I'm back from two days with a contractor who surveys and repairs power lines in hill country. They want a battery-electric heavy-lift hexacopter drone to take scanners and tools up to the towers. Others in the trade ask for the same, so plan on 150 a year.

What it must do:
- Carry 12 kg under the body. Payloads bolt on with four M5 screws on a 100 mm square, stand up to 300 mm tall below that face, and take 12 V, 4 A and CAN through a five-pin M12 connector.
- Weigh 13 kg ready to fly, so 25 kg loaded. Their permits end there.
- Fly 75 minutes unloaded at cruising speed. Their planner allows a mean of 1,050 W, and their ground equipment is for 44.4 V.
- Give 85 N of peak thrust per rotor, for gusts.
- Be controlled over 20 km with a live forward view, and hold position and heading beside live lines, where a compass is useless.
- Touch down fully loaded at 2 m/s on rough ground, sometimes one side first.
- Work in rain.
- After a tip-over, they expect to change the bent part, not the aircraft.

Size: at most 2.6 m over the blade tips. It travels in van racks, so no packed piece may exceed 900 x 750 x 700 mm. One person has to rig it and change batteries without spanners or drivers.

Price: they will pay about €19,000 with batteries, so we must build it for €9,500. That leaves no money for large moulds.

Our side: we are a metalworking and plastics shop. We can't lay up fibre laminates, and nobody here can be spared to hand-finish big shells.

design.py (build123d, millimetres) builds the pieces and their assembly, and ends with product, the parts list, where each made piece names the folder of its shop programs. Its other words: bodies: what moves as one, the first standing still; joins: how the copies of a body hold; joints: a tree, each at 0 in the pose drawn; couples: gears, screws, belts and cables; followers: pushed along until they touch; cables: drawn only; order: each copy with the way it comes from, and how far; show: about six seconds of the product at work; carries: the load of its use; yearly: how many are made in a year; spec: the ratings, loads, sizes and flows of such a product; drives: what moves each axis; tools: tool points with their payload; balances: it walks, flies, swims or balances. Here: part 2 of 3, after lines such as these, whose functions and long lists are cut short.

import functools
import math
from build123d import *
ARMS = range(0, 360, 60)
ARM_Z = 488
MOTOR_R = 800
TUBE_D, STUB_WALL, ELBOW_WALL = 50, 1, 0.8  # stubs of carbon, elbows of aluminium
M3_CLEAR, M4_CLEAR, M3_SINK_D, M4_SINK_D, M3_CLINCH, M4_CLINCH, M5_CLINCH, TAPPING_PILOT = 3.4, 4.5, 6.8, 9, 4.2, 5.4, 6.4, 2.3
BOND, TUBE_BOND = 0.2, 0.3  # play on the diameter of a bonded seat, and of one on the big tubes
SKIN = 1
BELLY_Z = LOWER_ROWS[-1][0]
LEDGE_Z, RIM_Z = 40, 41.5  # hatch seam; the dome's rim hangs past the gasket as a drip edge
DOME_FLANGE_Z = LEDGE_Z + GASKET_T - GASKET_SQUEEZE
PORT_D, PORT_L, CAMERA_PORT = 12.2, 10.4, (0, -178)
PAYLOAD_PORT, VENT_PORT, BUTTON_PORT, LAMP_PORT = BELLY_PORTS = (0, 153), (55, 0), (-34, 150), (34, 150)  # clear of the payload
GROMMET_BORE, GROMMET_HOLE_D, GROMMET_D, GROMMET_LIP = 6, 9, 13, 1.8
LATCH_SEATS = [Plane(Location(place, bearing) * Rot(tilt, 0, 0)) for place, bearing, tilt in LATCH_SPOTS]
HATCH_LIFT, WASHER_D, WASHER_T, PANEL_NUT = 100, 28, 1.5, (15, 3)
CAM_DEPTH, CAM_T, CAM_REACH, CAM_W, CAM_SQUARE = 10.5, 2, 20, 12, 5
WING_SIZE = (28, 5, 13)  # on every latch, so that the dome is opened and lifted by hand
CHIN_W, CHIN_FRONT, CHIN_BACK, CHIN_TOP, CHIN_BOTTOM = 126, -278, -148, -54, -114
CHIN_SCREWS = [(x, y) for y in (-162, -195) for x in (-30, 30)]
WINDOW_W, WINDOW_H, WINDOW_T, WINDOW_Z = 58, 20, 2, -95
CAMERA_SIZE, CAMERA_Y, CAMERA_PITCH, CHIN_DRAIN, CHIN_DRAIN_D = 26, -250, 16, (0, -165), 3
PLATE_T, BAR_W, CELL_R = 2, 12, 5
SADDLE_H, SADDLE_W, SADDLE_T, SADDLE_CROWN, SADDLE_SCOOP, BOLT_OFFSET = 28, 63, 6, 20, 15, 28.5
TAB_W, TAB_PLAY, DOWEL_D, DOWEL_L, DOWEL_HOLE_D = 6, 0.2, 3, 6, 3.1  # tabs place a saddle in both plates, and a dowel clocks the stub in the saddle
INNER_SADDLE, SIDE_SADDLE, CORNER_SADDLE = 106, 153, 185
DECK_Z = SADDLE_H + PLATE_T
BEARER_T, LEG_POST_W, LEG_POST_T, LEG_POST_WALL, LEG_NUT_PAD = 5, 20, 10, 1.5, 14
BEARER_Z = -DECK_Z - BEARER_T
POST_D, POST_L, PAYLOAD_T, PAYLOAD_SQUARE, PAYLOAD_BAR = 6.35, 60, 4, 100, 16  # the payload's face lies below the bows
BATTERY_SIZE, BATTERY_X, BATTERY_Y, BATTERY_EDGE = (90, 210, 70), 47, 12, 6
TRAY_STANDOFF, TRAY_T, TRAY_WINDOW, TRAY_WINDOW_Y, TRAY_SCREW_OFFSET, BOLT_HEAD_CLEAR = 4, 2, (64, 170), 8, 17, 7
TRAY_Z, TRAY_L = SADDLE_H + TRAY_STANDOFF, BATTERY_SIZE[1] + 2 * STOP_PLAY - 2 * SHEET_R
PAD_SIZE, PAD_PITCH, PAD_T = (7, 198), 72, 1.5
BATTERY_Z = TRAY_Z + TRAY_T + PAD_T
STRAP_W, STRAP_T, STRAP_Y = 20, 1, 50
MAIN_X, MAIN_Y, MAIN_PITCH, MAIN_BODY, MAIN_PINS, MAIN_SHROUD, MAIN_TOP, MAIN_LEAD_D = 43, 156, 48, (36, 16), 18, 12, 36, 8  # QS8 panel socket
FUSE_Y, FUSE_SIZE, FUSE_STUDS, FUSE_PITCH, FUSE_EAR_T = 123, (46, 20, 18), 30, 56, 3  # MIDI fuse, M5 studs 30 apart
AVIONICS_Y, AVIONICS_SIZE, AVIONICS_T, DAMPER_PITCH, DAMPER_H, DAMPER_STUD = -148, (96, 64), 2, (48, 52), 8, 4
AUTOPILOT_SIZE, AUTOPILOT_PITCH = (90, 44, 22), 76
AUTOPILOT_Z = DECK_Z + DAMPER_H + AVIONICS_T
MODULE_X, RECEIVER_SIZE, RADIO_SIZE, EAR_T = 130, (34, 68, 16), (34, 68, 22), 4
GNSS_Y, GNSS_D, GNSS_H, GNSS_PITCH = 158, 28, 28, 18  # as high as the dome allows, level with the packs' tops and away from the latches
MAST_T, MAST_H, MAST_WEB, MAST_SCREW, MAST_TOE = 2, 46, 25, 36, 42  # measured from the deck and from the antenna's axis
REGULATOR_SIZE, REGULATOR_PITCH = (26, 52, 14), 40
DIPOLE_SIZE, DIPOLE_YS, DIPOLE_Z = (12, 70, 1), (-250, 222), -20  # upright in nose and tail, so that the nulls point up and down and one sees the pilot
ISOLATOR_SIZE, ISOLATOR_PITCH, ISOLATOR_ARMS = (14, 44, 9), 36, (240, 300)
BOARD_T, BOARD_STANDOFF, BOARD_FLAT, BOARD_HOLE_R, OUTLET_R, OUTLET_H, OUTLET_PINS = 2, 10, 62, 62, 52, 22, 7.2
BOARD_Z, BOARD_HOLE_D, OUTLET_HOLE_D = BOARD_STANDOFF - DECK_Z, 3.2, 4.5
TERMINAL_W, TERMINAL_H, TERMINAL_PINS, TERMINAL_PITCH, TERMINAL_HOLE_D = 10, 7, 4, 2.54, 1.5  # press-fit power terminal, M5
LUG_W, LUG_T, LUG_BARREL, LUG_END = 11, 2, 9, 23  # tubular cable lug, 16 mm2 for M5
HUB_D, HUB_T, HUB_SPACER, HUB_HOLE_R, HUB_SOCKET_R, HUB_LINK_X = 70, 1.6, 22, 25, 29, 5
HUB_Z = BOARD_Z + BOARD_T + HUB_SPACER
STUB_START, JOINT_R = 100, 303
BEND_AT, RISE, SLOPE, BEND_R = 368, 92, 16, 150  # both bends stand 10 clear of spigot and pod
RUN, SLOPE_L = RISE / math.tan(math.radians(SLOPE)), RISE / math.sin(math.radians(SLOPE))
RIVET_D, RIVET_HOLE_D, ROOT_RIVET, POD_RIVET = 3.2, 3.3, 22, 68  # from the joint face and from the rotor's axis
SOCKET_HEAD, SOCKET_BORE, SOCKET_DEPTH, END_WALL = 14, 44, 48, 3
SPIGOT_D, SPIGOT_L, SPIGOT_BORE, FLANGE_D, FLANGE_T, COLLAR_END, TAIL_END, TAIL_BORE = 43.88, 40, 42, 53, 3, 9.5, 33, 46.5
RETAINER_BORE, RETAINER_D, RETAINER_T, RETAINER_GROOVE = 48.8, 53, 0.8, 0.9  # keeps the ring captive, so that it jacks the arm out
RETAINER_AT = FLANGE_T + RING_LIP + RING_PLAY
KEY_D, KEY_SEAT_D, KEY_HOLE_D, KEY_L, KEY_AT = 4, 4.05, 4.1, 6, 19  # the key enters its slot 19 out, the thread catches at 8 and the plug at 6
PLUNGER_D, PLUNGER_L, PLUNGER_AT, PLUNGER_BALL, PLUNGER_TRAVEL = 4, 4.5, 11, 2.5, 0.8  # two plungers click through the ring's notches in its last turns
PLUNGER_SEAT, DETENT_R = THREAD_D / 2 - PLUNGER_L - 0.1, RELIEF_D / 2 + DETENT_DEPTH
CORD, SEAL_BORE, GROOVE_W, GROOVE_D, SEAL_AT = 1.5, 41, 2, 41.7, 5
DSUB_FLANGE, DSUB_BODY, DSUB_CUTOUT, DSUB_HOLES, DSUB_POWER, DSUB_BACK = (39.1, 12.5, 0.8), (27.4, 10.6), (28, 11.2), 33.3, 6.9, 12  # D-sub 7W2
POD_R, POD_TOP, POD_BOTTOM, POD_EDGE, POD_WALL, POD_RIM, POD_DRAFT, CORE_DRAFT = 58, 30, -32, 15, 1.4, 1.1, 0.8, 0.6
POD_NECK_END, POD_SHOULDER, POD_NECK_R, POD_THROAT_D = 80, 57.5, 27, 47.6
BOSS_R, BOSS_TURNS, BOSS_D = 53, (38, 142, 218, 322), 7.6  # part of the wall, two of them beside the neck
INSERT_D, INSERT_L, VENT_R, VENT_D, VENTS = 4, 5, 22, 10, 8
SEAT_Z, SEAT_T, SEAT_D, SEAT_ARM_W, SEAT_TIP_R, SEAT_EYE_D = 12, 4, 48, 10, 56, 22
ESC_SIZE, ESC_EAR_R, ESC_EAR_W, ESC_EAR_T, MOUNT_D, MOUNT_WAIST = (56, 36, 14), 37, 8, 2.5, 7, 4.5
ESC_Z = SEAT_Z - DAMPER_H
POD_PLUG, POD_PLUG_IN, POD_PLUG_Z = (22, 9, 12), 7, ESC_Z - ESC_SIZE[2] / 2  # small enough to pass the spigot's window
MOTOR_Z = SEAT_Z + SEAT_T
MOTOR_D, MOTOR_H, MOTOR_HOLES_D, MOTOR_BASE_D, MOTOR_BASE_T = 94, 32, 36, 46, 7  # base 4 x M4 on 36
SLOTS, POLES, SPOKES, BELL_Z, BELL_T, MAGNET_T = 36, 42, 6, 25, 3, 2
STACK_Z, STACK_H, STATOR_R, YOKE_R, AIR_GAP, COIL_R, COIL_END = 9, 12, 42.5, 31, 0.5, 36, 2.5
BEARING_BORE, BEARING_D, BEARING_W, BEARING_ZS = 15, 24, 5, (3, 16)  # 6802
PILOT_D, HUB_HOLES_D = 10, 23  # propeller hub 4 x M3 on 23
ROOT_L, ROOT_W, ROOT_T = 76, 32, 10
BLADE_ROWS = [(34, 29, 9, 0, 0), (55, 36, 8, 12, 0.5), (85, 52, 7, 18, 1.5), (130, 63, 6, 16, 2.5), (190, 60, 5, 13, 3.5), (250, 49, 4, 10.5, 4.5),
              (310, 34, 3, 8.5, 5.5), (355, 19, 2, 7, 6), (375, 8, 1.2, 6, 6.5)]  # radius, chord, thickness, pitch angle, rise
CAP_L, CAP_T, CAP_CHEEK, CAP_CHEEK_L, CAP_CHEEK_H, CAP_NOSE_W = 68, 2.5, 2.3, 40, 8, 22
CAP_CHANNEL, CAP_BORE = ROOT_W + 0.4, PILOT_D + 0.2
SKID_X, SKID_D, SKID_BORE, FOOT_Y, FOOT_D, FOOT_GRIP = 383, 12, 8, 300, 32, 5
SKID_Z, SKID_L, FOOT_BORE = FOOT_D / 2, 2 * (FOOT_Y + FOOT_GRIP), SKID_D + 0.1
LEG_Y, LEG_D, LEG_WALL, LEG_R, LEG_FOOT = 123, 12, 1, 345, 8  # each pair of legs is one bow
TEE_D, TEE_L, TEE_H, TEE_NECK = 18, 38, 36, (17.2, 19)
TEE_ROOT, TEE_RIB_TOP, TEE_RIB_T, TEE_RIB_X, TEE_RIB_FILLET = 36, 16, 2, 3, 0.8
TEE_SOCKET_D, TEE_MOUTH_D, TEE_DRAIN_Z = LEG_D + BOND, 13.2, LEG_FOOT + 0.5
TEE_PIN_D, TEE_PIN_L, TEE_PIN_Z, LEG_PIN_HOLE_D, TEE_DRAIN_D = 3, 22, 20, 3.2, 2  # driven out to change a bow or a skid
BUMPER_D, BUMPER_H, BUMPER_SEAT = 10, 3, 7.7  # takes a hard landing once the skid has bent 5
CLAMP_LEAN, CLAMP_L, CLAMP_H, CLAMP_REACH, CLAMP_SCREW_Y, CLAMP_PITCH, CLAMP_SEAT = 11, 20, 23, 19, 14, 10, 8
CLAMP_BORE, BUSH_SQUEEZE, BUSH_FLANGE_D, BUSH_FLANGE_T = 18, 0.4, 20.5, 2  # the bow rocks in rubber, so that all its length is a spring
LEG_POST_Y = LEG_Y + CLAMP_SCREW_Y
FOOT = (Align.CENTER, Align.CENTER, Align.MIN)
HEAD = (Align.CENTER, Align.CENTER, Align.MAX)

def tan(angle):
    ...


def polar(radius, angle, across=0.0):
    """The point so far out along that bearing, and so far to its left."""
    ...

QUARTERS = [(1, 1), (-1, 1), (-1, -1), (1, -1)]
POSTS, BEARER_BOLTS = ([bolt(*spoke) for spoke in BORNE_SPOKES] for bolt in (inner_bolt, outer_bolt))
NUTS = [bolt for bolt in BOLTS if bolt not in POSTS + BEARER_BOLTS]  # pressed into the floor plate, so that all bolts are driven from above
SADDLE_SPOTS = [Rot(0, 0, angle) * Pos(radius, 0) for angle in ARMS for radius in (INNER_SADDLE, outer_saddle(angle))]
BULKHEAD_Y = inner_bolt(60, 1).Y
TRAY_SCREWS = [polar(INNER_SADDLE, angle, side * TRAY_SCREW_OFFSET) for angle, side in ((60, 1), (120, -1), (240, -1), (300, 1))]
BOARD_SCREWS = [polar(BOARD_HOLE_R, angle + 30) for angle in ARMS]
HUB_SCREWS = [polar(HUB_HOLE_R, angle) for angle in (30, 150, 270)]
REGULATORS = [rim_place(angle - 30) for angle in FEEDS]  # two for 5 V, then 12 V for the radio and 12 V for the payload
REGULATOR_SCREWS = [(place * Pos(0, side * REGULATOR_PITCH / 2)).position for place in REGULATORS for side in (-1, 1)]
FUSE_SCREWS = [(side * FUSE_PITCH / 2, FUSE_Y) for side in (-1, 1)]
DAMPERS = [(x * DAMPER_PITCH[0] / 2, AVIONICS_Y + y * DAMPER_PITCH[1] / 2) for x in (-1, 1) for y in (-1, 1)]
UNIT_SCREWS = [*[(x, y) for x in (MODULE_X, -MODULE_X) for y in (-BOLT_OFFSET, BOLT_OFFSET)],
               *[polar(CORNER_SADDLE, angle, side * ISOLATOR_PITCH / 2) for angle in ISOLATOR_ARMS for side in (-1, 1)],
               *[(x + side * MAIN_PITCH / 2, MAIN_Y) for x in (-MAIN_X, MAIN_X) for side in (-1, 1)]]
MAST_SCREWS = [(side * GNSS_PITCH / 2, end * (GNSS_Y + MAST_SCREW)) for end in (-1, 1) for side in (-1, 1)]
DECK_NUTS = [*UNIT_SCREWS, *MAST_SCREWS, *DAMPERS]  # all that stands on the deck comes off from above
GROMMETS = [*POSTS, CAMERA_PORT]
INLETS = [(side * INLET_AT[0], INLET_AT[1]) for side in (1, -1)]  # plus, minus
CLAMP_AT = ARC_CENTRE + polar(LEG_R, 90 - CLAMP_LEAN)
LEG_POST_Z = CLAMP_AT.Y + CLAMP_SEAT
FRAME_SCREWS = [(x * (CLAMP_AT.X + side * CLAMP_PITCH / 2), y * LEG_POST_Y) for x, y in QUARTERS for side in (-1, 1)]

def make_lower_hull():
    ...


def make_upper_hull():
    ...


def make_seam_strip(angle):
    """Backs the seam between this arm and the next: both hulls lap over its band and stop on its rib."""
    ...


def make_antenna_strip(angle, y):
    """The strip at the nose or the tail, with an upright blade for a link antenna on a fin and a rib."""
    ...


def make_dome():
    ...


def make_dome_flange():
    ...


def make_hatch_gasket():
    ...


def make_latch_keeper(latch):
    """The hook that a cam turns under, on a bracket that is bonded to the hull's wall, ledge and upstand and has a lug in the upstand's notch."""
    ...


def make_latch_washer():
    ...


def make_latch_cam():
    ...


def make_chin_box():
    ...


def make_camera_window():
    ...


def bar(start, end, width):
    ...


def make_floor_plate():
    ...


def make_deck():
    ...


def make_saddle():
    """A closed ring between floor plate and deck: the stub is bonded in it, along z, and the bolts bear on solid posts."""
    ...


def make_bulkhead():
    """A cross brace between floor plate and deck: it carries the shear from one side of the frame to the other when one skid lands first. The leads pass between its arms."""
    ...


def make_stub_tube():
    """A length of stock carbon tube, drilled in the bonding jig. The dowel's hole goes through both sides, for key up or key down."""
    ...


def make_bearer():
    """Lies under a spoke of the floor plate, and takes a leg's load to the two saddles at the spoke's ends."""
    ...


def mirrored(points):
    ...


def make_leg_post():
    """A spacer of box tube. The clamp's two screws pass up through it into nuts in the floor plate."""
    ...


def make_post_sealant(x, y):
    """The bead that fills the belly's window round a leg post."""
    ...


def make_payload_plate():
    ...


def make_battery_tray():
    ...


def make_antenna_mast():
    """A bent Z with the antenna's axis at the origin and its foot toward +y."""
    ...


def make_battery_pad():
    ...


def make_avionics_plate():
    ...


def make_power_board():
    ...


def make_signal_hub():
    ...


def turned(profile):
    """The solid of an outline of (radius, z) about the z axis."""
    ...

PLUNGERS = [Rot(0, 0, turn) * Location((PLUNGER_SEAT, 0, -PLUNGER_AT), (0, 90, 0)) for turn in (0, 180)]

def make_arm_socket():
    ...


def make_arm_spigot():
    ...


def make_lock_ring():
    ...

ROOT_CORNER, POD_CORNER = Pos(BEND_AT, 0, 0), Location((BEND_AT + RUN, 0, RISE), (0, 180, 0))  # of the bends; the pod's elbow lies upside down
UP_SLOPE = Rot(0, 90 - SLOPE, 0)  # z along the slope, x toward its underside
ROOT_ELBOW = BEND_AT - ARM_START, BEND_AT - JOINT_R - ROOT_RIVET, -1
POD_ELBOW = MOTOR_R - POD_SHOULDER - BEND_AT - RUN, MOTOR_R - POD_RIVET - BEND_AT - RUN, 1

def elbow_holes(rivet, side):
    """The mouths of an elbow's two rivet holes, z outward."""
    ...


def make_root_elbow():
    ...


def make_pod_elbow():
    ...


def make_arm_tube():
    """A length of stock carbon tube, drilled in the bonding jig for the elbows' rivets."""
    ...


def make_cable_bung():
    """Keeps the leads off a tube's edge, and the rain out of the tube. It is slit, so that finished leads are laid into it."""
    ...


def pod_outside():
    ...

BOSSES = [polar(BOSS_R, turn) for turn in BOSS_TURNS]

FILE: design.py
def pod_cup():
    rim, floor = POD_R - POD_TOP * tan(POD_DRAFT) - POD_RIM, POD_BOTTOM + POD_WALL
    with BuildPart() as cup:
        with Locations((0, 0, floor)):
            Cone(rim - (POD_TOP - floor) * tan(CORE_DRAFT), rim, POD_TOP - floor, align=FOOT)
        fillet(cup.edges().sort_by(Axis.Z)[0], POD_EDGE - POD_WALL)
    return cup.part


def pod_room():
    """The inside of the cup, round its four cored bosses. The seat is screwed to them and leaves the cup open between its arms."""
    height = SEAT_Z - POD_BOTTOM
    with BuildPart() as boss:
        with BuildSketch():
            add(bar((0, 0), (BOSS_D, 0), BOSS_D))
        extrude(amount=-height, taper=-CORE_DRAFT)
        Hole(INSERT_D / 2, INSERT_L + 0.5)
        Cone(INSERT_D / 2 - height * tan(0.5), INSERT_D / 2, height, align=HEAD, mode=Mode.SUBTRACT)
    with BuildPart() as room:
        add(pod_cup())
        with Locations(*[Location((*tuple(place)[:2], SEAT_Z), turn) for place, turn in zip(BOSSES, BOSS_TURNS)]):
            add(boss.part, mode=Mode.SUBTRACT)
    return room.part


def pod_vents():
    """They drain the cup, and let the rotor's wash down past the controller's fins."""
    with BuildPart() as vents:
        with Locations((0, 0, POD_BOTTOM)), PolarLocations(VENT_R, VENTS, 180 / VENTS):
            Cylinder(VENT_D / 2, POD_WALL, align=FOOT)
    return vents.part


def pod_bore():
    seat = (TUBE_D + TUBE_BOND) / 2
    with BuildPart() as bore:
        with Locations(Location((-POD_SHOULDER, 0, 0), (0, 90, 0))):
            Cone(seat + (POD_NECK_END - POD_SHOULDER) * tan(0.5), seat, POD_NECK_END - POD_SHOULDER, align=HEAD)
            Cone(POD_THROAT_D / 2, POD_THROAT_D / 2 - 0.3, 20, align=FOOT)
        add(pod_cup(), mode=Mode.SUBTRACT)
        add(bore.solids().sort_by(SortBy.VOLUME)[-1], mode=Mode.REPLACE)
    return bore.part


def make_motor_pod():
    with BuildPart() as pod:
        add(pod_outside())
        for hollow in (pod_room(), pod_vents(), pod_bore()):
            add(hollow, mode=Mode.SUBTRACT)
        with Locations((-POD_RIVET, 0, 0)):
            Cylinder(RIVET_HOLE_D / 2, TUBE_D, align=HEAD, mode=Mode.SUBTRACT)
    return pod.part


ESC_SCREWS = [polar(ESC_EAR_R, turn) for turn in BOSS_TURNS]
POD_PLUGS = [Location((0, 0, POD_PLUG_Z), turn) * Pos(0, size / 2) * Rot(-90, 0, 0) for turn, size in ((-90, ESC_SIZE[0]), (0, ESC_SIZE[1]))]  # arm's lead, motor
MOTOR_SCREWS = [polar(MOTOR_HOLES_D / 2, angle) for angle in (45, 135, 225, 315)]
PROPELLER_SCREWS = [polar(HUB_HOLES_D / 2, angle) for angle in (45, 135, 225, 315)]


def seat_outline():
    """The tips of its arms centre it in the cup."""
    with BuildSketch() as outline:
        Circle(SEAT_D / 2)
        add([bar((0, 0), boss, SEAT_ARM_W) for boss in BOSSES])
        Circle(SEAT_TIP_R, mode=Mode.INTERSECT)
        fillet([corner for corner in outline.vertices() if abs(Vector(corner).length - SEAT_D / 2) < 0.01 and abs(corner.Y) > 1], 4)
        Circle(SEAT_EYE_D / 2, mode=Mode.SUBTRACT)
    return outline.sketch


def make_motor_seat():
    with BuildPart() as seat:
        extrude(seat_outline(), SEAT_T)
        with Locations(*BOSSES):
            Hole(M3_CLEAR / 2)
        with Locations(*ESC_SCREWS):
            Hole(3 / 2)
        with Locations(*[Location(screw, (180, 0, 0)) for screw in MOTOR_SCREWS]):
            CounterSinkHole(M4_CLEAR / 2, M4_SINK_D / 2, counter_sink_angle=90)
    return seat.part


def cap_outline():
    half, cheek, nose = CAP_CHANNEL / 2 + CAP_CHEEK, CAP_CHEEK_L / 2, CAP_NOSE_W / 2
    corners = [(cheek, -half), (CAP_L / 2, -nose), (CAP_L / 2, nose), (cheek, half)]
    with BuildSketch() as outline:
        Polygon(*corners, *mirrored(corners), align=None)
        fillet(outline.vertices(), 8)
    return outline.sketch


def cap_cheeks():
    with BuildSketch() as cheeks:
        add(cap_outline())
        Rectangle(CAP_CHEEK_L, 2 * ROOT_W, mode=Mode.INTERSECT)
        Rectangle(CAP_L, CAP_CHANNEL, mode=Mode.SUBTRACT)
    return cheeks.sketch


def make_propeller_cap():
    with BuildPart() as cap:
        extrude(cap_outline(), CAP_T)
        extrude(cap_cheeks(), -CAP_CHEEK_H)
        Hole(CAP_BORE / 2)
        with Locations(*PROPELLER_SCREWS):
            Hole(M3_CLEAR / 2)
    return cap.part


# ---------------------------------------------------------------- landing gear

def make_leg_bow():
    """Two legs and the straight between them; the origin lies midway between the skids."""
    crown, top = SKID_X - LEG_R, TEE_H + LEG_R
    with BuildPart() as bow:
        with BuildLine(Plane.XZ) as path:
            Line((SKID_X, LEG_FOOT), (SKID_X, TEE_H))
            RadiusArc((SKID_X, TEE_H), (crown, top), -LEG_R)
            Line((crown, top), (-crown, top))
            RadiusArc((-crown, top), (-SKID_X, TEE_H), -LEG_R)
            Line((-SKID_X, TEE_H), (-SKID_X, LEG_FOOT))
        with BuildSketch(Plane.XY.offset(LEG_FOOT)), Locations((SKID_X, 0)):
            Circle(LEG_D / 2)
            Circle(LEG_D / 2 - LEG_WALL, mode=Mode.SUBTRACT)
        sweep(path=path.line)
        with Locations((0, 0, TEE_PIN_Z)), GridLocations(2 * SKID_X, 0, 2, 1):
            Cylinder(LEG_PIN_HOLE_D / 2, 2 * LEG_D, rotation=(90, 0, 0), mode=Mode.SUBTRACT)
    return bow.part


def make_skid():
    with BuildPart() as skid:
        Cylinder(SKID_D / 2, SKID_L)
        Hole(SKID_BORE / 2)
    return skid.part


def tee_outside():
    """Two ribs brace its neck along the skid, for the drag of a running landing; the pin passes between them."""
    draft = TEE_H * tan(CORE_DRAFT)
    with BuildPart() as tee:
        Cylinder(TEE_D / 2, TEE_L, rotation=(90, 0, 0))
        chamfer(tee.edges().filter_by(GeomType.CIRCLE), 0.5)
        for z, grow in ((0, draft), (TEE_H, 0)):
            with BuildSketch(Plane.XY.offset(z)):
                Ellipse(TEE_NECK[0] / 2 + grow, TEE_NECK[1] / 2 + grow)
        loft()
        for x in (-TEE_RIB_X, TEE_RIB_X):
            for z, grow, length in ((0, draft, TEE_ROOT), (TEE_H, 0, TEE_RIB_TOP)):
                with BuildSketch(Plane.XY.offset(z)), Locations((x, 0)):
                    Rectangle(TEE_RIB_T + 2 * grow, length)
            loft()
        fillet(tee.edges().filter_by(GeomType.BSPLINE).filter_by_position(Axis.Z, TEE_D / 2 - 1.5, TEE_D / 2 + 0.1), TEE_RIB_FILLET)
    return tee.part


def tee_bore():
    """One half of the skid's seat, from the middle toward +y."""
    with BuildPart() as bore:
        with BuildSketch(Plane.ZX):
            Circle((SKID_D + BOND) / 2)
        extrude(amount=TEE_L / 2, taper=-CORE_DRAFT)
    return bore.part


def bumper_recess():
    with BuildPart() as recess:
        with Locations((0, 0, -BUMPER_SEAT)):
            Cylinder(BUMPER_D / 2 + BOND, TEE_D / 2 - BUMPER_SEAT + 1, align=HEAD)
    return recess.part


def make_tee():
    with BuildPart() as tee:
        add(tee_outside())
        add([tee_bore(), mirror(tee_bore(), Plane.XZ, mode=Mode.PRIVATE), bumper_recess()], mode=Mode.SUBTRACT)
        with Locations((0, 0, TEE_H)):
            CounterSinkHole(TEE_SOCKET_D / 2, TEE_MOUTH_D / 2, TEE_H - LEG_FOOT, 90)
        with Locations((0, 0, TEE_PIN_Z)):
            Cylinder(TEE_PIN_D / 2, TEE_ROOT, rotation=(90, 0, 0), mode=Mode.SUBTRACT)
        with Locations((0, 0, TEE_DRAIN_Z)):
            Cylinder(TEE_DRAIN_D / 2, TEE_D, rotation=(0, 90, 0), mode=Mode.SUBTRACT)
    return tee.part


def make_ball_foot():
    with BuildPart() as foot:
        Sphere(FOOT_D / 2)
        with Locations((0, 0, FOOT_GRIP)):
            Cylinder(FOOT_BORE / 2, FOOT_D, align=HEAD, mode=Mode.SUBTRACT)
    return foot.part


def clamp_section():
    with BuildSketch() as section:
        Circle(CLAMP_H / 2)
        Rectangle(CLAMP_REACH, CLAMP_H, align=(Align.MIN, Align.CENTER))
        fillet(section.vertices().group_by(Axis.X)[-1], 1)
    return section.sketch


CLAMP_STEP = CLAMP_SCREW_Y - LEG_POST_T / 2

def make_leg_clamp(hand):
    """An eye for the bush, along x. Its ear has two seats that lie level when the eye leans with the leg; hand is 1, or -1 for the mirrored piece."""
    with BuildPart() as clamp:
        extrude(Plane.YZ * clamp_section(), CLAMP_L / 2, both=True)
        Cylinder(CLAMP_BORE / 2, CLAMP_L, rotation=(0, 90, 0), mode=Mode.SUBTRACT)
        with Locations(Rot(0, -CLAMP_LEAN, 0), Rot(0, 180 - CLAMP_LEAN, 0)), Locations((0, CLAMP_STEP, CLAMP_SEAT)):
            Box(2 * CLAMP_L, CLAMP_REACH, CLAMP_H, align=(Align.CENTER, Align.MIN, Align.MIN), mode=Mode.SUBTRACT)
        with Locations(Rot(0, -CLAMP_LEAN, 0) * Pos(0, CLAMP_SCREW_Y)), GridLocations(CLAMP_PITCH, 0, 2, 1):
            Hole(M4_CLEAR / 2)
        if hand < 0:
            mirror(about=Plane.YZ, mode=Mode.REPLACE)
    return clamp.part


def bush_body():
    with BuildPart() as body:
        Cylinder((CLAMP_BORE + BUSH_SQUEEZE) / 2, CLAMP_L, rotation=(0, 90, 0))
        with GridLocations(CLAMP_L + BUSH_FLANGE_T, 0, 2, 1):
            Cylinder(BUSH_FLANGE_D / 2, BUSH_FLANGE_T, rotation=(0, 90, 0))
    return body.part


def make_leg_bush():
    with BuildPart() as bush:
        add(bush_body())
        Cylinder((LEG_D - BUSH_SQUEEZE) / 2, 2 * CLAMP_L, rotation=(0, 90, 0), mode=Mode.SUBTRACT)
    return bush.part


# ---------------------------------------------------------------- bought units

def make_motor_stator():
    with BuildPart() as stator:
        Cylinder(MOTOR_BASE_D / 2, MOTOR_BASE_T, align=FOOT)
        Cylinder(BEARING_D / 2 + 2.5, BEARING_ZS[1] + BEARING_W, align=FOOT)
        with BuildSketch(Plane.XY.offset(STACK_Z)):
            Circle(YOKE_R)
            Circle(YOKE_R - 3.5, mode=Mode.SUBTRACT)
            with PolarLocations((YOKE_R + BEARING_D / 2) / 2, SPOKES):
                Rectangle(YOKE_R - BEARING_D / 2 - 3, 3)
            with PolarLocations(COIL_R, SLOTS):
                Rectangle(2 * (STATOR_R - COIL_R) - 1, 2.6)
            with PolarLocations(STATOR_R - 0.8, SLOTS):
                Rectangle(1.4, 5.4)
        extrude(amount=STACK_H)
        Hole(BEARING_D / 2 - 1)
        Cylinder(BEARING_D / 2, BEARING_ZS[0] + BEARING_W, align=FOOT, mode=Mode.SUBTRACT)
        with Locations((0, 0, BEARING_ZS[1])):
            Cylinder(BEARING_D / 2, BEARING_W, align=FOOT, mode=Mode.SUBTRACT)
        with Locations(*MOTOR_SCREWS):
            Cylinder(4 / 2, MOTOR_BASE_T, align=FOOT, mode=Mode.SUBTRACT)
    return stator.part


def make_motor_winding():
    with BuildPart() as winding:
        with Locations((0, 0, STACK_Z + STACK_H / 2)), PolarLocations(COIL_R, SLOTS):
            Box(9, 5, STACK_H + 2 * COIL_END)
            Box(9, 2.6, STACK_H, mode=Mode.SUBTRACT)
        with BuildSketch(Plane.XY.offset(STACK_Z - COIL_END)):
            Circle(COIL_R + 1.5)
            Circle(COIL_R - 1.5, mode=Mode.SUBTRACT)
        extrude(amount=1.5)
    return winding.part


def make_magnet_ring():
    with BuildPart() as ring:
        with Locations((0, 0, STACK_Z - 2)):
            Cylinder(MOTOR_D / 2, BELL_Z - STACK_Z + 2, align=FOOT)
        Hole(STATOR_R + AIR_GAP + MAGNET_T)
        with Locations((0, 0, STACK_Z)), PolarLocations(STATOR_R + AIR_GAP + MAGNET_T / 2 + 0.1, POLES):
            Box(MAGNET_T + 0.2, 5.2, STACK_H, align=FOOT)
    return ring.part


def make_motor_rotor():
    """The spoked bell with its hollow shaft and the propeller's pilot."""
    rim, hub, shaft, groove, shoulder = MOTOR_D / 2, ROOT_W / 2, BEARING_BORE / 2, BEARING_ZS[0], BEARING_ZS[1] + BEARING_W
    with BuildPart() as rotor:
        add(turned([(STATOR_R, BELL_Z), (rim, BELL_Z), (rim, BELL_Z + BELL_T - 1), (rim - 1, BELL_Z + BELL_T), (STATOR_R, BELL_Z + BELL_T)]))
        with Locations((0, 0, BELL_Z)), PolarLocations((STATOR_R + hub) / 2, SPOKES):
            Box(STATOR_R - hub + 3, 11, BELL_T, align=FOOT)
        add(turned([(3.5, 0.8), (shaft, 0.8), (shaft, groove - 1), (shaft - 0.35, groove - 1), (shaft - 0.35, groove), (shaft, groove),
                    (shaft, shoulder), (shaft + 1.2, shoulder), (shaft + 1.2, BELL_Z - 1), (hub, BELL_Z - 1), (hub, MOTOR_H),
                    (PILOT_D / 2, MOTOR_H), (PILOT_D / 2, MOTOR_H + ROOT_T + CAP_T), (3.5, MOTOR_H + ROOT_T + CAP_T)]))
        with Locations((0, 0, MOTOR_H)), Locations(*PROPELLER_SCREWS):
            Hole(3 / 2, MOTOR_H - BELL_Z + 1)
    return rotor.part


def aerofoil(radius, chord, thickness, angle, rise):
    """A blade's section, leading edge toward +y."""
    points = []
    for k in range(12):
        turn = math.radians(30 * k)
        along = math.cos(turn)
        camber = 0.03 * chord * (0.5 - along ** 2) * bool(angle)
        height = thickness / 2 * math.sin(turn) * (1 + 0.45 * along * bool(angle)) + camber
        point = Vector(chord / 2 * along, height).rotate(Axis.Z, angle)
        points.append(Vector(radius, point.X, point.Y + ROOT_T / 2 + rise))
    return Face(Wire([Edge.make_spline(points, periodic=True, parameters=list(range(13)))]))


def make_propeller(anticlockwise):
    with BuildPart() as propeller:
        blade = loft([aerofoil(*row) for row in BLADE_ROWS])
        add(blade, rotation=(0, 0, 180))
        with BuildSketch():
            RectangleRounded(ROOT_L, ROOT_W, 4)
        extrude(amount=ROOT_T)
        Hole(PILOT_D / 2 + 0.02)
        with Locations(*PROPELLER_SCREWS):
            Hole(3.2 / 2)
        if not anticlockwise:
            mirror(about=Plane.XZ, mode=Mode.REPLACE)
    return propeller.part


def make_speed_controller():
    with BuildPart() as controller:
        Box(*ESC_SIZE, align=HEAD)
        fillet(controller.edges().filter_by(Axis.Z), 3)
        with BuildSketch():
            add([bar((0, 0), screw, ESC_EAR_W) for screw in ESC_SCREWS])
        extrude(amount=-ESC_EAR_T)
        with Locations((0, 0, -ESC_SIZE[2])), GridLocations(0, 5, 1, 6):  # cooling fins
            Box(ESC_SIZE[0] - 8, 1.5, 4, align=HEAD)
        with Locations(*ESC_SCREWS):
            Hole(M3_CLEAR / 2)
        with Locations(*[Pos(0, 0, -ESC_Z) * place for place in POD_PLUGS]):  # sockets
            Box(POD_PLUG[0] - 2, POD_PLUG[1] - 2, POD_PLUG_IN, align=HEAD, mode=Mode.SUBTRACT)
    return controller.part


def make_pod_plug():
    with BuildPart() as plug:
        add(make_block(POD_PLUG, 2))
        Box(POD_PLUG[0] - 1.96, POD_PLUG[1] - 1.96, POD_PLUG_IN, align=HEAD)
    return plug.part


def make_main_terminal():
    with BuildPart() as terminal:
        Box(TERMINAL_W, TERMINAL_W, TERMINAL_H, align=FOOT)
        Hole(5 / 2)
        with GridLocations(TERMINAL_PITCH, TERMINAL_PITCH, TERMINAL_PINS, TERMINAL_PINS):
            Cylinder(TERMINAL_HOLE_D / 2 + 0.02, BOARD_T + 1, align=HEAD)
    return terminal.part


def make_cable_lug():
    """The barrel points along +y."""
    with BuildPart() as lug:
        with BuildSketch():
            add(bar((0, 0), (0, LUG_BARREL), LUG_W))
        extrude(amount=LUG_T)
        with Locations(Location((0, LUG_BARREL, MAIN_LEAD_D / 2 + 0.2), (-90, 0, 0))):
            Cylinder(MAIN_LEAD_D / 2, LUG_END - LUG_BARREL, align=FOOT)
        Hole(5.3 / 2)
    return lug.part


def make_dsub(male):
    """The flange lies on z = 0 and the contacts point up."""
    width, height, flange = DSUB_FLANGE
    with BuildPart() as dsub:
        with BuildSketch():
            RectangleRounded(height, width, 1.5)
            with GridLocations(0, DSUB_HOLES, 1, 2):
                Circle(3.1 / 2, mode=Mode.SUBTRACT)
        extrude(amount=flange)
        with BuildSketch(Plane.XY.offset(flange)):
            RectangleRounded(*((9.2, 26, 3) if male else (7.9, 24.7, 2.4)))
            if male:
                RectangleRounded(8.4, 25.2, 2.6, mode=Mode.SUBTRACT)
        extrude(amount=6)
        with BuildSketch():
            RectangleRounded(*DSUB_BODY, 3, rotation=90)
        extrude(amount=-6)
        with GridLocations(0, 2 * DSUB_POWER, 1, 2):
            Cylinder(2.7, DSUB_BACK, align=HEAD)
        Box(4.5, 6, DSUB_BACK, align=HEAD)
        with Locations((0, 0, flange)), GridLocations(0, 2 * DSUB_POWER, 1, 2):
            Cylinder(1.8, 6, align=FOOT, mode=Mode.ADD if male else Mode.SUBTRACT)
    return dsub.part


def make_case(size, holes):
    """A boxed electronic unit that is screwed on from below."""
    with BuildPart() as case:
        Box(*size, align=FOOT)
        fillet(case.edges().filter_by(Axis.Z), 3)
        chamfer(case.faces().sort_by(Axis.Z)[-1].edges(), 1)
        with Locations(*holes):
            Cylinder(3 / 2, 6, align=FOOT, mode=Mode.SUBTRACT)
    return case.part


def pair(x, y):
    return [(-x / 2, -y / 2), (x / 2, y / 2)]


def make_module(size, pitch=2 * BOLT_OFFSET):
    """A boxed electronic unit that is screwed down through a recess at each end."""
    with BuildPart() as case:
        add(make_block(size, 3))
        chamfer(case.faces().sort_by(Axis.Z)[-1].edges(), 1)
        with BuildSketch(Plane.XY.offset(EAR_T)), GridLocations(0, size[1], 1, 2):
            SlotCenterToCenter(size[1] - pitch, 9, rotation=90)
        extrude(amount=size[2], mode=Mode.SUBTRACT)
        with Locations(*pair(0, pitch)):
            Hole(M3_CLEAR / 2)
    return case.part


def make_radio():
    with BuildPart() as radio:
        add(make_module(RADIO_SIZE))
        with Locations((0, 0, RADIO_SIZE[2])):  # fan
            Box(25, 25, 6, align=FOOT)
            with Locations((0, 0, 6)):
                Hole(11.5, 2)
                Cylinder(5, 2, align=HEAD)
    return radio.part


def make_camera():
    with BuildPart() as camera:
        add(make_case((CAMERA_SIZE,) * 3, pair(CAMERA_PITCH, 0)))
        with Locations(Location((0, 0, CAMERA_SIZE / 2), (90, 0, 0))):
            Cylinder(7, CAMERA_Y - CHIN_FRONT - 5, align=FOOT)
    return camera.part


def make_gnss_antenna():
    with BuildPart() as antenna:
        Cylinder(GNSS_D / 2, GNSS_H, align=FOOT)
        fillet(antenna.edges().sort_by(Axis.Z)[-1], 6)
        with Locations(*pair(GNSS_PITCH, 0)):
            Cylinder(3 / 2, 6, align=FOOT, mode=Mode.SUBTRACT)
    return antenna.part


def make_block(size, radius):
    with BuildPart() as block:
        with BuildSketch():
            RectangleRounded(size[0], size[1], radius)
        extrude(amount=size[2])
    return block.part


def make_battery():
    with BuildPart() as battery:
        Box(*BATTERY_SIZE, align=FOOT)
        fillet(battery.edges(), BATTERY_EDGE)
    return battery.part


def make_strap():
    width, height = BATTERY_SIZE[0], BATTERY_Z + BATTERY_SIZE[2] - TRAY_Z
    with BuildPart() as strap:
        with BuildSketch(Plane.XZ) as loop:
            Rectangle(width, height, align=(Align.CENTER, Align.MIN))
            fillet(loop.vertices().group_by(Axis.Y)[-1], BATTERY_EDGE)
            inside = loop.sketch
            offset(amount=STRAP_T)
            add(inside, mode=Mode.SUBTRACT)
        extrude(amount=STRAP_W / 2, both=True)
    return strap.part


def make_battery_socket():
    with BuildPart() as socket:
        add(make_block((MAIN_PITCH + 9, MAIN_BODY[1] + 4, EAR_T), 3))
        with BuildSketch():
            RectangleRounded(*MAIN_BODY, 3)
        extrude(amount=MAIN_SHROUD, both=True)
        with Locations((0, 0, MAIN_SHROUD)):
            Box(MAIN_BODY[0] - 3, MAIN_BODY[1] - 3, 10, align=HEAD, mode=Mode.SUBTRACT)
        with Locations(*pair(MAIN_PITCH, 0)):
            Hole(M3_CLEAR / 2)
    return socket.part


def make_battery_plug():
    with BuildPart() as plug:
        add(make_block((*MAIN_BODY, MAIN_TOP - MAIN_SHROUD), 3))
        Box(MAIN_BODY[0] - 2.96, MAIN_BODY[1] - 2.96, 10, align=HEAD)
    return plug.part


def make_fuse_holder():
    with BuildPart() as holder:
        add(make_block(FUSE_SIZE, 3))
        chamfer(holder.faces().sort_by(Axis.Z)[-1].edges(), 1.5)
        with BuildSketch():
            SlotCenterToCenter(FUSE_PITCH, 9)
        extrude(amount=FUSE_EAR_T)
        with Locations(*pair(FUSE_PITCH, 0)):
            Hole(M3_CLEAR / 2)
    return holder.part


def make_grommet():
    bore, groove, lip = GROMMET_BORE / 2, GROMMET_HOLE_D / 2, GROMMET_D / 2
    return turned([(bore, -GROMMET_LIP), (lip - 1, -GROMMET_LIP), (lip, 0), (groove, 0), (groove, SKIN), (lip, SKIN),
                   (lip - 1, SKIN + GROMMET_LIP), (bore, SKIN + GROMMET_LIP)])


def make_blind_rivet(grip):
    """A closed-end rivet, as set."""
    shank = RIVET_D / 2
    return turned([(0, -grip - 4), (shank, -grip - 4), (shank, -grip - 2), (2.3, -grip - 1), (2.3, -grip), (shank, -grip), (shank, 0), (3, 0), (2.2, 0.8), (0, 1.1)])


def make_port(bore):
    """A bulkhead fitting with M12 x 1; its flange lies above z = 0."""
    with BuildPart() as port:
        Cylinder(9, 2, align=FOOT)
        chamfer(port.edges().sort_by(Axis.Z)[-1], 1)
        Cylinder(12 / 2, PORT_L, align=HEAD)
        with Locations((0, 0, 2)):
            Hole(bore / 2, 6)
    return port.part


def make_lamp():
    with BuildPart() as lamp:
        add(make_port(4))
        Cylinder(6, 10, align=FOOT)
        fillet(lamp.edges().sort_by(Axis.Z)[-1], 5)
    return lamp.part


def make_plunger_case():
    with BuildPart() as case:
        Cylinder(PLUNGER_D / 2 + 0.02, PLUNGER_L, align=FOOT)
        with Locations((0, 0, PLUNGER_L)):
            Hole(PLUNGER_BALL / 2 + 0.03, PLUNGER_L - 0.4)
    return case.part


def make_plunger_ball():
    with BuildPart() as ball:
        Sphere(PLUNGER_BALL / 2)
    return ball.part


def make_latch_housing():
    with BuildPart() as housing:
        add(make_port(9))
        Hole(7.4 / 2)
    return housing.part


def make_latch_stud():
    with BuildPart() as stud:
        with Locations((0, 0, 2)):
            Cylinder(8.9 / 2, 6, align=HEAD)
            Cylinder(8.9 / 2, 1, align=FOOT)
        with BuildSketch(Plane.XZ), Locations((0, 2.5)):
            RectangleRounded(WING_SIZE[0], WING_SIZE[2], 5, align=(Align.CENTER, Align.MIN))
        extrude(amount=WING_SIZE[1] / 2, both=True)
        Cylinder(7.3 / 2, CAM_DEPTH, align=HEAD)
        with Locations((0, 0, 0.1 - CAM_DEPTH - CAM_T)):
            Box(CAM_SQUARE, CAM_SQUARE, CAM_T, align=FOOT)
            Cylinder(3 / 2, 7, align=FOOT, mode=Mode.SUBTRACT)
    return stud.part


# ---------------------------------------------------------------- standard parts

def make_screw(kind, d, length):
    head_d, head_h, key = {("cap", 3): (5.5, 3, 2.5), ("cap", 4): (7, 4, 3), ("button", 3): (5.7, 1.65, 2), ("button", 5): (9.5, 2.75, 3),
                           ("sunk", 3): (6.72, 1.86, 2), ("sunk", 4): (8.96, 2.48, 2.5), ("pan", 2.9): (5.5, 2.4, 2)}[kind, d]
    with BuildPart() as screw:
        Cylinder(d / 2, length, align=HEAD)
        if kind == "sunk":
            Cone(d / 2, head_d / 2, head_h, align=HEAD)
        else:
            Cylinder(head_d / 2, head_h, align=FOOT)
            chamfer(screw.edges().sort_by(Axis.Z)[-1], 0.3 if kind == "cap" else 1.2)
        with BuildSketch(Plane.XY.offset(0 if kind == "sunk" else head_h)):
            RegularPolygon(key / 2, 6, major_radius=False)
        extrude(amount=-head_h * 0.55, mode=Mode.SUBTRACT)
    return screw.part


def make_hexagon(flats, height, bore):
    with BuildPart() as nut:
        with BuildSketch():
            RegularPolygon(flats / 2, 6, major_radius=False)
            Circle(bore / 2, mode=Mode.SUBTRACT)
        extrude(amount=height)
    return nut.part


def make_sleeve(outer, bore, height):
    with BuildPart() as sleeve:
        Cylinder(outer / 2, height, align=FOOT)
        if bore:
            Hole(bore / 2)
    return sleeve.part


def make_damper(outer, waist):
    return turned([(0, -DAMPER_STUD), (1.5, -DAMPER_STUD), (1.5, 0), (outer / 2, 0), (outer / 2, 2), (waist / 2, DAMPER_H / 2), (outer / 2, DAMPER_H - 2),
                   (outer / 2, DAMPER_H), (1.5, DAMPER_H), (1.5, DAMPER_H / 2), (0, DAMPER_H / 2)])


def make_bumper():
    with BuildPart() as bumper:
        Cone(BUMPER_D / 2 - 0.8, BUMPER_D / 2, BUMPER_H, align=HEAD)
    return bumper.part


def make_clinch_nut(thread, shank, body, height):
    return turned([(thread / 2, -0.9), (shank / 2, -0.9), (shank / 2, 0), (body / 2, 0), (body / 2, height), (thread / 2, height)])


def make_insert():
    return turned([(1.5, -INSERT_L), (INSERT_D / 2, -INSERT_L), (INSERT_D / 2, 0), (1.5, 0)])


def make_o_ring(bore):
    with BuildPart() as ring:
        Torus((bore + CORD) / 2, CORD / 2)
    return ring.part


def make_circlip():
    with BuildPart() as clip:
        Cylinder(9, 1, align=FOOT)
        Hole(BEARING_BORE / 2 - 0.35)
        Box(10, 2, 1, align=(Align.MIN, Align.CENTER, Align.MIN), mode=Mode.SUBTRACT)
    return clip.part


# ---------------------------------------------------------------- places

BODY = Pos(0, 0, ARM_Z)
FLIP = Rot(180, 0, 0)
LATCHES = [BODY * seat.location for seat in LATCH_SEATS]
ANTICLOCKWISE, CLOCKWISE = ARMS[0::2], ARMS[1::2]  # neighbours turn opposite ways, so three propellers are mirrored
RIVET_GRIPS, POD_RIVET_Z = (1.9, 3.1), -27.2
ARM_TUBE_AT = ROOT_CORNER * UP_SLOPE * Pos(0, 0, SLOPE_L / 2)
ELBOW_RIVETS = [corner * elbow_holes(*elbow[1:])[-1] for corner, elbow in ((ROOT_CORNER, ROOT_ELBOW), (POD_CORNER, POD_ELBOW))]


def arm_at(angle):
    return BODY * Rot(0, 0, angle)


def joint_at(angle):
    """z points outward. The key stands up for anticlockwise arms and down for clockwise ones; arms of one hand may change places."""
    return arm_at(angle) * Pos(JOINT_R, 0, 0) * Rot(0, 90, 0) * Rot(0, 0, 180 if angle in ANTICLOCKWISE else 0)


def pod_at(angle):
    return arm_at(angle) * Pos(MOTOR_R, 0, RISE)


def motor_at(angle):
    return pod_at(angle) * Pos(0, 0, MOTOR_Z)


def propeller_at(angle):
    return motor_at(angle) * Pos(0, 0, MOTOR_H) * Rot(0, 0, 90)


def level(points, z, frame=BODY):
    """Places at these (x, y), all at one height."""
    return [frame * Pos(Vector(point).X, Vector(point).Y, z) for point in points]


SADDLES = [BODY * place * Plane.YZ.location for place in SADDLE_SPOTS]
TEES = [Pos(x * SKID_X, y * LEG_Y, SKID_Z) for x, y in QUARTERS]
CLAMPS = [BODY * Pos(x * CLAMP_AT.X, y * LEG_Y, CLAMP_AT.Y) * Rot(0, x * CLAMP_LEAN, 0) * Rot(0, 0, 90 - y * 90) for x, y in QUARTERS]
DIPOLES = [BODY * Location((0, y, DIPOLE_Z), (math.copysign(90, y), 0, 0)) for y in DIPOLE_YS]
ISOLATORS = [arm_at(angle) * Pos(CORNER_SADDLE, 0, DECK_Z) for angle in ISOLATOR_ARMS]
TERMINALS = level(INLETS, BOARD_Z + BOARD_T)
PAYLOAD_Z = BEARER_Z - POST_L - PAYLOAD_T
PORTS = [place * FLIP for place in level(BELLY_PORTS, BELLY_Z)]
MAINS = level([(-MAIN_X, MAIN_Y), (MAIN_X, MAIN_Y)], DECK_Z)
MASTS = [BODY * Rot(0, 0, turn) * Pos(0, GNSS_Y, DECK_Z) for turn in (180, 0)]
CAMERA = BODY * Pos(0, CAMERA_Y, WINDOW_Z - CAMERA_SIZE / 2)

if __name__ == "__main__":
    saddle, stub, socket, spigot, ring, tube = make_saddle(), make_stub_tube(), make_arm_socket(), make_arm_spigot(), make_lock_ring(), make_arm_tube()
    root_elbow, pod_elbow = make_root_elbow(), make_pod_elbow()
    pod, seat, cap, controller = make_motor_pod(), make_motor_seat(), make_propeller_cap(), make_speed_controller()
    stator, winding, rotor, magnets, circlip = make_motor_stator(), make_motor_winding(), make_motor_rotor(), make_magnet_ring(), make_circlip()
    outer_race, inner_race = make_sleeve(BEARING_D, 18.1, BEARING_W), make_sleeve(17.9, BEARING_BORE, BEARING_W)
    propeller_ccw, propeller_cw, dsub_socket, dsub_plug = make_propeller(True), make_propeller(False), make_dsub(False), make_dsub(True)
    seal, retainer, key, dowel = make_o_ring(SEAL_BORE), make_sleeve(RETAINER_D, RETAINER_BORE, RETAINER_T), make_sleeve(KEY_D, 0, KEY_L), make_sleeve(DOWEL_D, 0, DOWEL_L)
    plunger, ball, insert = make_plunger_case(), make_plunger_ball(), make_insert()
    (root_rivet, pod_rivet), bung, grommet = map(make_blind_rivet, RIVET_GRIPS), make_cable_bung(), make_grommet()
    bearer, leg_post, clamp, mirrored_clamp, bush = make_bearer(), make_leg_post(), make_leg_clamp(1), make_leg_clamp(-1), make_leg_bush()
    bow, skid, tee, bumper, foot = make_leg_bow(), make_skid(), make_tee(), make_bumper(), make_ball_foot()
    pad, battery, strap, main_socket, main_plug = make_battery_pad(), make_battery(), make_strap(), make_battery_socket(), make_battery_plug()
    regulator, antenna, dipole = make_case(REGULATOR_SIZE, pair(0, REGULATOR_PITCH)), make_gnss_antenna(), make_block(DIPOLE_SIZE, 2)
    outlet, damper, mast = make_block((8, 16, OUTLET_H), 2), make_damper(9, 7), make_antenna_mast()
    mount, pod_plug, tee_pin = make_damper(MOUNT_D, MOUNT_WAIST), make_pod_plug(), make_sleeve(TEE_PIN_D + 0.04, 1.8, TEE_PIN_L)
    isolator, terminal, lug = make_module(ISOLATOR_SIZE, ISOLATOR_PITCH), make_main_terminal(), make_cable_lug()
    m3_clinch, m4_clinch, m5_clinch = make_clinch_nut(3, M3_CLINCH, 6.3, 1.5), make_clinch_nut(4, M4_CLINCH, 7.9, 2), make_clinch_nut(5, M5_CLINCH, 8.7, 2)
    post, spacer, port_nut = make_sleeve(POST_D, 3, POST_L), make_hexagon(5, HUB_SPACER, 3), make_hexagon(*PANEL_NUT, 12)
    board_standoff, tray_standoff = make_sleeve(M3_CLINCH, 3, BOARD_STANDOFF), make_sleeve(M3_CLINCH, 3, TRAY_STANDOFF)
    m3x5, m3x6, m3x8_button = (make_screw("button", 3, length) for length in (5, 6, 8))
    m3x8, m3x10, m3x20, m3x65, m3x70 = (make_screw("cap", 3, length) for length in (8, 10, 20, 65, 70))
    m4x80, m5x8 = make_screw("cap", 4, 80), make_screw("button", 5, 8)
    m3x6_sunk, m4x10, tapping = make_screw("sunk", 3, 6), make_screw("sunk", 4, 10), make_screw("pan", 2.9, 9.5)
    housing, cam, cam_washer = make_latch_housing(), make_latch_cam(), make_sleeve(7, 3.2, 0.5)
    latch_washer, latch_stud, dsub_holes = make_latch_washer(), make_latch_stud(), pair(0, DSUB_HOLES)
    rear_strip, front_strip, bulkhead = make_seam_strip(0), make_seam_strip(300), make_bulkhead()

    assembly = Compound(children=[
        BODY * Pos(0, 0, -DECK_Z) * make_floor_plate(),  # Floor plate-1
        BODY * Pos(0, 0, SADDLE_H) * make_deck(),  # Deck-1
        *[place * saddle for place in SADDLES],  # Saddle
        *[BODY * Location((0, y + PLATE_T / 2, 0), (90, 0, 0)) * bulkhead for y in (-BULKHEAD_Y, BULKHEAD_Y)],  # Bulkhead
        *[place * m3x65 for place in level(NUTS, DECK_Z)],  # Saddle bolt, thread lock
        *[place * m3x65 for place in level(BEARER_BOLTS, DECK_Z)],  # Bearer bolt, thread lock
        *[place * m3x70 for place in level(POSTS, DECK_Z)],  # Post bolt, thread lock
        *[place * FLIP * m3_clinch for place in level(NUTS, -DECK_Z)],  # Saddle nut
        *[place * FLIP * post for place in level(POSTS, BEARER_Z)],  # Payload post
        *[BODY * Plane((0, 0, BEARER_Z + BEARER_T / 2), x_dir=(x, 0, 0), z_dir=(0, 0, x * y)).location * bearer for x, y in QUARTERS],  # Bearer
        *[BODY * Pos(x * CLAMP_AT.X, y * LEG_POST_Y, LEG_POST_Z) * leg_post for x, y in QUARTERS],  # Leg post
        *[place * m4_clinch for place in level(FRAME_SCREWS, -SADDLE_H)],  # Leg post nut
        BODY * Pos(0, 0, PAYLOAD_Z) * make_payload_plate(),  # Payload plate-1
        *[place * m5_clinch for place in level([p.position for p in GridLocations(PAYLOAD_SQUARE, PAYLOAD_SQUARE, 2, 2)], PAYLOAD_Z + PAYLOAD_T)],  # Payload nut
        *[place * FLIP * m3x10 for place in level(POSTS, PAYLOAD_Z)],  # Payload screw, thread lock

        BODY * make_lower_hull(),  # Lower hull-1
        BODY * make_upper_hull(),  # Upper hull-1

        BODY * make_antenna_strip(240, DIPOLE_YS[0]),  # Nose strip-1
        *[BODY * Rot(0, turn, 0) * front_strip for turn in (0, 180)],  # Front strip
        *[BODY * Rot(0, turn, 0) * rear_strip for turn in (0, 180)],  # Rear strip
        BODY * make_antenna_strip(60, DIPOLE_YS[1]),  # Tail strip-1
        BODY * make_dome(),  # Dome-1
        BODY * Pos(0, 0, LEDGE_Z) * make_hatch_gasket(),  # Hatch gasket-1
        BODY * Pos(0, 0, DOME_FLANGE_Z) * make_dome_flange(),  # Dome flange-1
        *[place * housing for place in LATCHES],  # Latch housing
        *[place * latch_stud for place in LATCHES],  # Latch stud
        *[place * Pos(0, 0, -SKIN - WASHER_T) * latch_washer for place in LATCHES],  # Latch washer
        *[place * Pos(0, 0, -SKIN - WASHER_T) * FLIP * port_nut for place in LATCHES],  # Latch nut
        *[place * Pos(0, 0, -CAM_DEPTH - CAM_T) * cam for place in LATCHES],  # Latch cam
        *[place * Pos(0, 0, -CAM_DEPTH - CAM_T - 0.5) * cam_washer for place in LATCHES],  # Cam washer
        *[place * Pos(0, 0, -CAM_DEPTH - CAM_T - 0.5) * FLIP * m3x6 for place in LATCHES],  # Cam screw, thread lock
        BODY * make_latch_keeper(0),  # Nose keeper-1
        BODY * make_latch_keeper(1),  # Tail keeper-1
        BODY * make_latch_keeper(2),  # Right keeper-1
        BODY * make_latch_keeper(3),  # Left keeper-1
        *[place * grommet for place in level(GROMMETS, BELLY_Z)],  # Grommet
        BODY * make_post_sealant(*QUARTERS[0]),  # Rear right sealant-1
        BODY * make_post_sealant(*QUARTERS[1]),  # Rear left sealant-1
        BODY * make_post_sealant(*QUARTERS[2]),  # Front left sealant-1
        BODY * make_post_sealant(*QUARTERS[3]),  # Front right sealant-1
        PORTS[0] * make_port(9),  # Payload socket-1
        PORTS[1] * make_port(4),  # Breather vent-1
        PORTS[2] * make_port(10),  # Arming button-1
        PORTS[3] * make_lamp(),  # Status lamp-1
        *[place * Pos(0, 0, -SKIN) * FLIP * port_nut for place in PORTS],  # Port nut
        BODY * make_chin_box(),  # Chin box-1
        *[place * tapping for place in level(CHIN_SCREWS, BELLY_Z + SKIN)],  # Chin screw
        BODY * Pos(0, CHIN_FRONT, WINDOW_Z) * Rot(-90, 0, 0) * make_camera_window(),  # Camera window-1
        CAMERA * make_camera(),  # Camera-1
        *[place * FLIP * m3x6 for place in level(pair(CAMERA_PITCH, 0), -2.5, CAMERA)],  # Camera screw, thread lock

        *[place * board_standoff for place in level(BOARD_SCREWS, -DECK_Z)],  # Board standoff
        BODY * Pos(0, 0, BOARD_Z) * make_power_board(),  # Power board-1
        *[arm_at(angle) * Pos(OUTLET_R, 0, BOARD_Z + BOARD_T) * outlet for angle in ARMS],  # Arm outlet
        *[place * terminal for place in TERMINALS],  # Main terminal
        *[place * Pos(0, 0, TERMINAL_H) * lug for place in TERMINALS],  # Cable lug
        *[place * Pos(0, 0, TERMINAL_H + LUG_T) * m5x8 for place in TERMINALS],  # Terminal screw, thread lock
        *[place * spacer for place in level(HUB_SCREWS, BOARD_Z + BOARD_T)],  # Hub spacer
        BODY * Pos(0, 0, HUB_Z) * make_signal_hub(),  # Signal hub-1
        *[place * FLIP * m3x6 for place in level(HUB_SCREWS, BOARD_Z)],  # Board screw, thread lock
        *[place * m3x6 for place in level(BOARD_SCREWS, BOARD_Z + BOARD_T) + level(HUB_SCREWS, HUB_Z + HUB_T)],  # Board screw, thread lock
        *[place * FLIP * m3_clinch for place in level(FUSE_SCREWS, -DECK_Z)],  # Holder nut
        BODY * Pos(0, FUSE_Y, -SADDLE_H) * make_fuse_holder(),  # Main fuse-1
        *[place * m3x8 for place in level(FUSE_SCREWS, FUSE_EAR_T - SADDLE_H)],  # Holder screw, thread lock
        *[BODY * Pos(0, 0, SADDLE_H) * place * FLIP * regulator for place in REGULATORS[:2]],  # Avionics regulator
        BODY * Pos(0, 0, SADDLE_H) * REGULATORS[2] * FLIP * regulator,  # Radio regulator-1
        BODY * Pos(0, 0, SADDLE_H) * REGULATORS[3] * FLIP * regulator,  # Payload regulator-1
        *[place * m3x6 for place in level(REGULATOR_SCREWS, DECK_Z)],  # Regulator screw, thread lock
        BODY * Pos(MODULE_X, 0, DECK_Z) * make_module(RECEIVER_SIZE),  # RTK receiver-1
        BODY * Pos(-MODULE_X, 0, DECK_Z) * make_radio(),  # Link radio-1
        *[place * isolator for place in ISOLATORS],  # Data isolator
        *[place * mast for place in MASTS],  # Antenna mast
        *[place * Pos(0, 0, MAST_H) * antenna for place in MASTS],  # RTK antenna
        *[hole * FLIP * m3x6 for place in MASTS for hole in level(pair(GNSS_PITCH, 0), MAST_H - MAST_T, place)],  # Antenna screw, thread lock
        *[place * m3x6 for place in level(MAST_SCREWS, DECK_Z + MAST_T)],  # Mast screw, thread lock
        *[place * dipole for place in DIPOLES],  # Link antenna
        *[place * damper for place in level(DAMPERS, DECK_Z)],  # Damper
        *[place * FLIP * m3_clinch for place in level(DECK_NUTS, SADDLE_H)],  # Deck nut
        *[place * m3x8_button for place in level(UNIT_SCREWS, DECK_Z + EAR_T)],  # Deck screw, thread lock
        BODY * Pos(0, AVIONICS_Y, DECK_Z + DAMPER_H) * make_avionics_plate(),  # Avionics plate-1
        BODY * Pos(0, AVIONICS_Y, AUTOPILOT_Z) * make_case(AUTOPILOT_SIZE, pair(AUTOPILOT_PITCH, 0)),  # Flight controller-1
        *[place * FLIP * m3x5 for place in level(pair(AUTOPILOT_PITCH, 0), DECK_Z + DAMPER_H, BODY * Pos(0, AVIONICS_Y))],  # Avionics screw, thread lock
        *[place * m3x5 for place in level(DAMPERS, AUTOPILOT_Z)],  # Avionics screw, thread lock
        *[place * tray_standoff for place in level(TRAY_SCREWS, SADDLE_H)],  # Tray standoff
        BODY * Pos(0, 0, TRAY_Z) * make_battery_tray(),  # Battery tray-1
        *[place * m3x6_sunk for place in level(TRAY_SCREWS, TRAY_Z + TRAY_T)],  # Tray screw, thread lock
        *[BODY * Pos(x + side * PAD_PITCH / 2, BATTERY_Y, TRAY_Z + TRAY_T) * pad for x in (-BATTERY_X, BATTERY_X) for side in (-1, 1)],  # Battery pad
        *[BODY * Pos(x, BATTERY_Y, BATTERY_Z) * battery for x in (-BATTERY_X, BATTERY_X)],  # Battery
        *[BODY * Pos(x, y, TRAY_Z) * strap for x in (-BATTERY_X, BATTERY_X) for y in (-STRAP_Y, STRAP_Y)],  # Battery strap
        *[place * main_socket for place in MAINS],  # Battery socket
        *[place * Pos(0, 0, MAIN_SHROUD) * main_plug for place in MAINS],  # Battery plug

        *[joint_at(angle) * Pos(0, 0, STUB_START - JOINT_R) * stub for angle in ARMS],  # Stub tube
        *[arm_at(angle) * Pos(INNER_SADDLE, 0, DECK_Z - DOWEL_L) * dowel for angle in ARMS],  # Stub dowel
        *[arm_at(angle) * Pos(STUB_START, 0, 0) * Rot(0, 90, 0) * bung for angle in ARMS],  # Cable bung
        *[pod_at(angle) * Pos(-POD_SHOULDER, 0, 0) * Rot(0, -90, 0) * bung for angle in ARMS],  # Cable bung
        *[joint_at(angle) * socket for angle in ARMS],  # Arm socket
        *[joint_at(angle) * Pos(TUBE_D / 2 - KEY_L, 0, -KEY_AT) * Rot(0, 90, 0) * key for angle in ARMS],  # Key pin
        *[joint_at(angle) * place * plunger for angle in ARMS for place in PLUNGERS],  # Plunger case
        *[joint_at(angle) * place * Pos(0, 0, DETENT_R - PLUNGER_SEAT - PLUNGER_BALL / 2) * ball for angle in ARMS for place in PLUNGERS],  # Plunger ball
        *[joint_at(angle) * Pos(0, 0, -SOCKET_DEPTH) * dsub_socket for angle in ARMS],  # Stub connector
        *[place * m3x5 for angle in ARMS for place in level(dsub_holes, DSUB_FLANGE[2] - SOCKET_DEPTH, joint_at(angle))],  # Stub connector screw, thread lock
        *[joint_at(angle) * spigot for angle in ARMS],  # Arm spigot
        *[joint_at(angle) * Pos(0, 0, -SEAL_AT) * seal for angle in ARMS],  # Spigot seal
        *[joint_at(angle) * Pos(0, 0, -SPIGOT_L) * FLIP * dsub_plug for angle in ARMS],  # Arm connector
        *[place * FLIP * m3x5 for angle in ARMS for place in level(dsub_holes, -SPIGOT_L - DSUB_FLANGE[2], joint_at(angle))],  # Arm connector screw, thread lock
        *[joint_at(angle) * ring for angle in ARMS],  # Lock ring
        *[joint_at(angle) * Pos(0, 0, RETAINER_AT) * retainer for angle in ARMS],  # Retaining ring
        *[arm_at(angle) * ROOT_CORNER * root_elbow for angle in ARMS],  # Root elbow
        *[arm_at(angle) * ARM_TUBE_AT * tube for angle in ARMS],  # Arm tube
        *[arm_at(angle) * POD_CORNER * pod_elbow for angle in ARMS],  # Pod elbow
        *[arm_at(angle) * place * root_rivet for angle in ARMS for place in ELBOW_RIVETS],  # Elbow rivet
        *[arm_at(angle) * Pos(JOINT_R + ROOT_RIVET, 0, -TUBE_D / 2) * FLIP * root_rivet for angle in ARMS],  # Spigot rivet
        *[pod_at(angle) * Pos(-POD_RIVET, 0, POD_RIVET_Z) * FLIP * pod_rivet for angle in ARMS],  # Pod rivet
        *[pod_at(angle) * pod for angle in ARMS],  # Motor pod
        *[pod_at(angle) * Pos(0, 0, SEAT_Z) * seat for angle in ARMS],  # Motor seat
        *[place * insert for angle in ARMS for place in level(BOSSES, SEAT_Z, pod_at(angle))],  # Pod insert
        *[place * m3x8 for angle in ARMS for place in level(BOSSES, MOTOR_Z, pod_at(angle))],  # Seat screw, thread lock
        *[place * FLIP * mount for angle in ARMS for place in level(ESC_SCREWS, SEAT_Z, pod_at(angle))],  # Controller mount
        *[pod_at(angle) * Pos(0, 0, ESC_Z) * controller for angle in ARMS],  # Speed controller
        *[pod_at(angle) * POD_PLUGS[0] * pod_plug for angle in ARMS],  # Controller plug
        *[pod_at(angle) * POD_PLUGS[1] * pod_plug for angle in ARMS],  # Motor plug
        *[place * FLIP * m3x6 for angle in ARMS for place in level(ESC_SCREWS, ESC_Z - ESC_EAR_T, pod_at(angle))],  # Controller screw, thread lock
        *[place * FLIP * m4x10 for angle in ARMS for place in level(MOTOR_SCREWS, SEAT_Z, pod_at(angle))],  # Motor screw, thread lock
        *[motor_at(angle) * stator for angle in ARMS],  # Motor stator
        *[motor_at(angle) * winding for angle in ARMS],  # Motor winding
        *[motor_at(angle) * Pos(0, 0, z) * outer_race for angle in ARMS for z in BEARING_ZS],  # Motor bearing outer ring
        *[motor_at(angle) * Pos(0, 0, z) * inner_race for angle in ARMS for z in BEARING_ZS],  # Motor bearing inner ring
        *[motor_at(angle) * rotor for angle in ARMS],  # Motor rotor
        *[motor_at(angle) * magnets for angle in ARMS],  # Motor magnet ring
        *[motor_at(angle) * Pos(0, 0, BEARING_ZS[0] - 1) * circlip for angle in ARMS],  # Motor circlip
        *[propeller_at(angle) * propeller_ccw for angle in ANTICLOCKWISE],  # Propeller CCW
        *[propeller_at(angle) * propeller_cw for angle in CLOCKWISE],  # Propeller CW
        *[propeller_at(angle) * Pos(0, 0, ROOT_T) * cap for angle in ARMS],  # Propeller cap
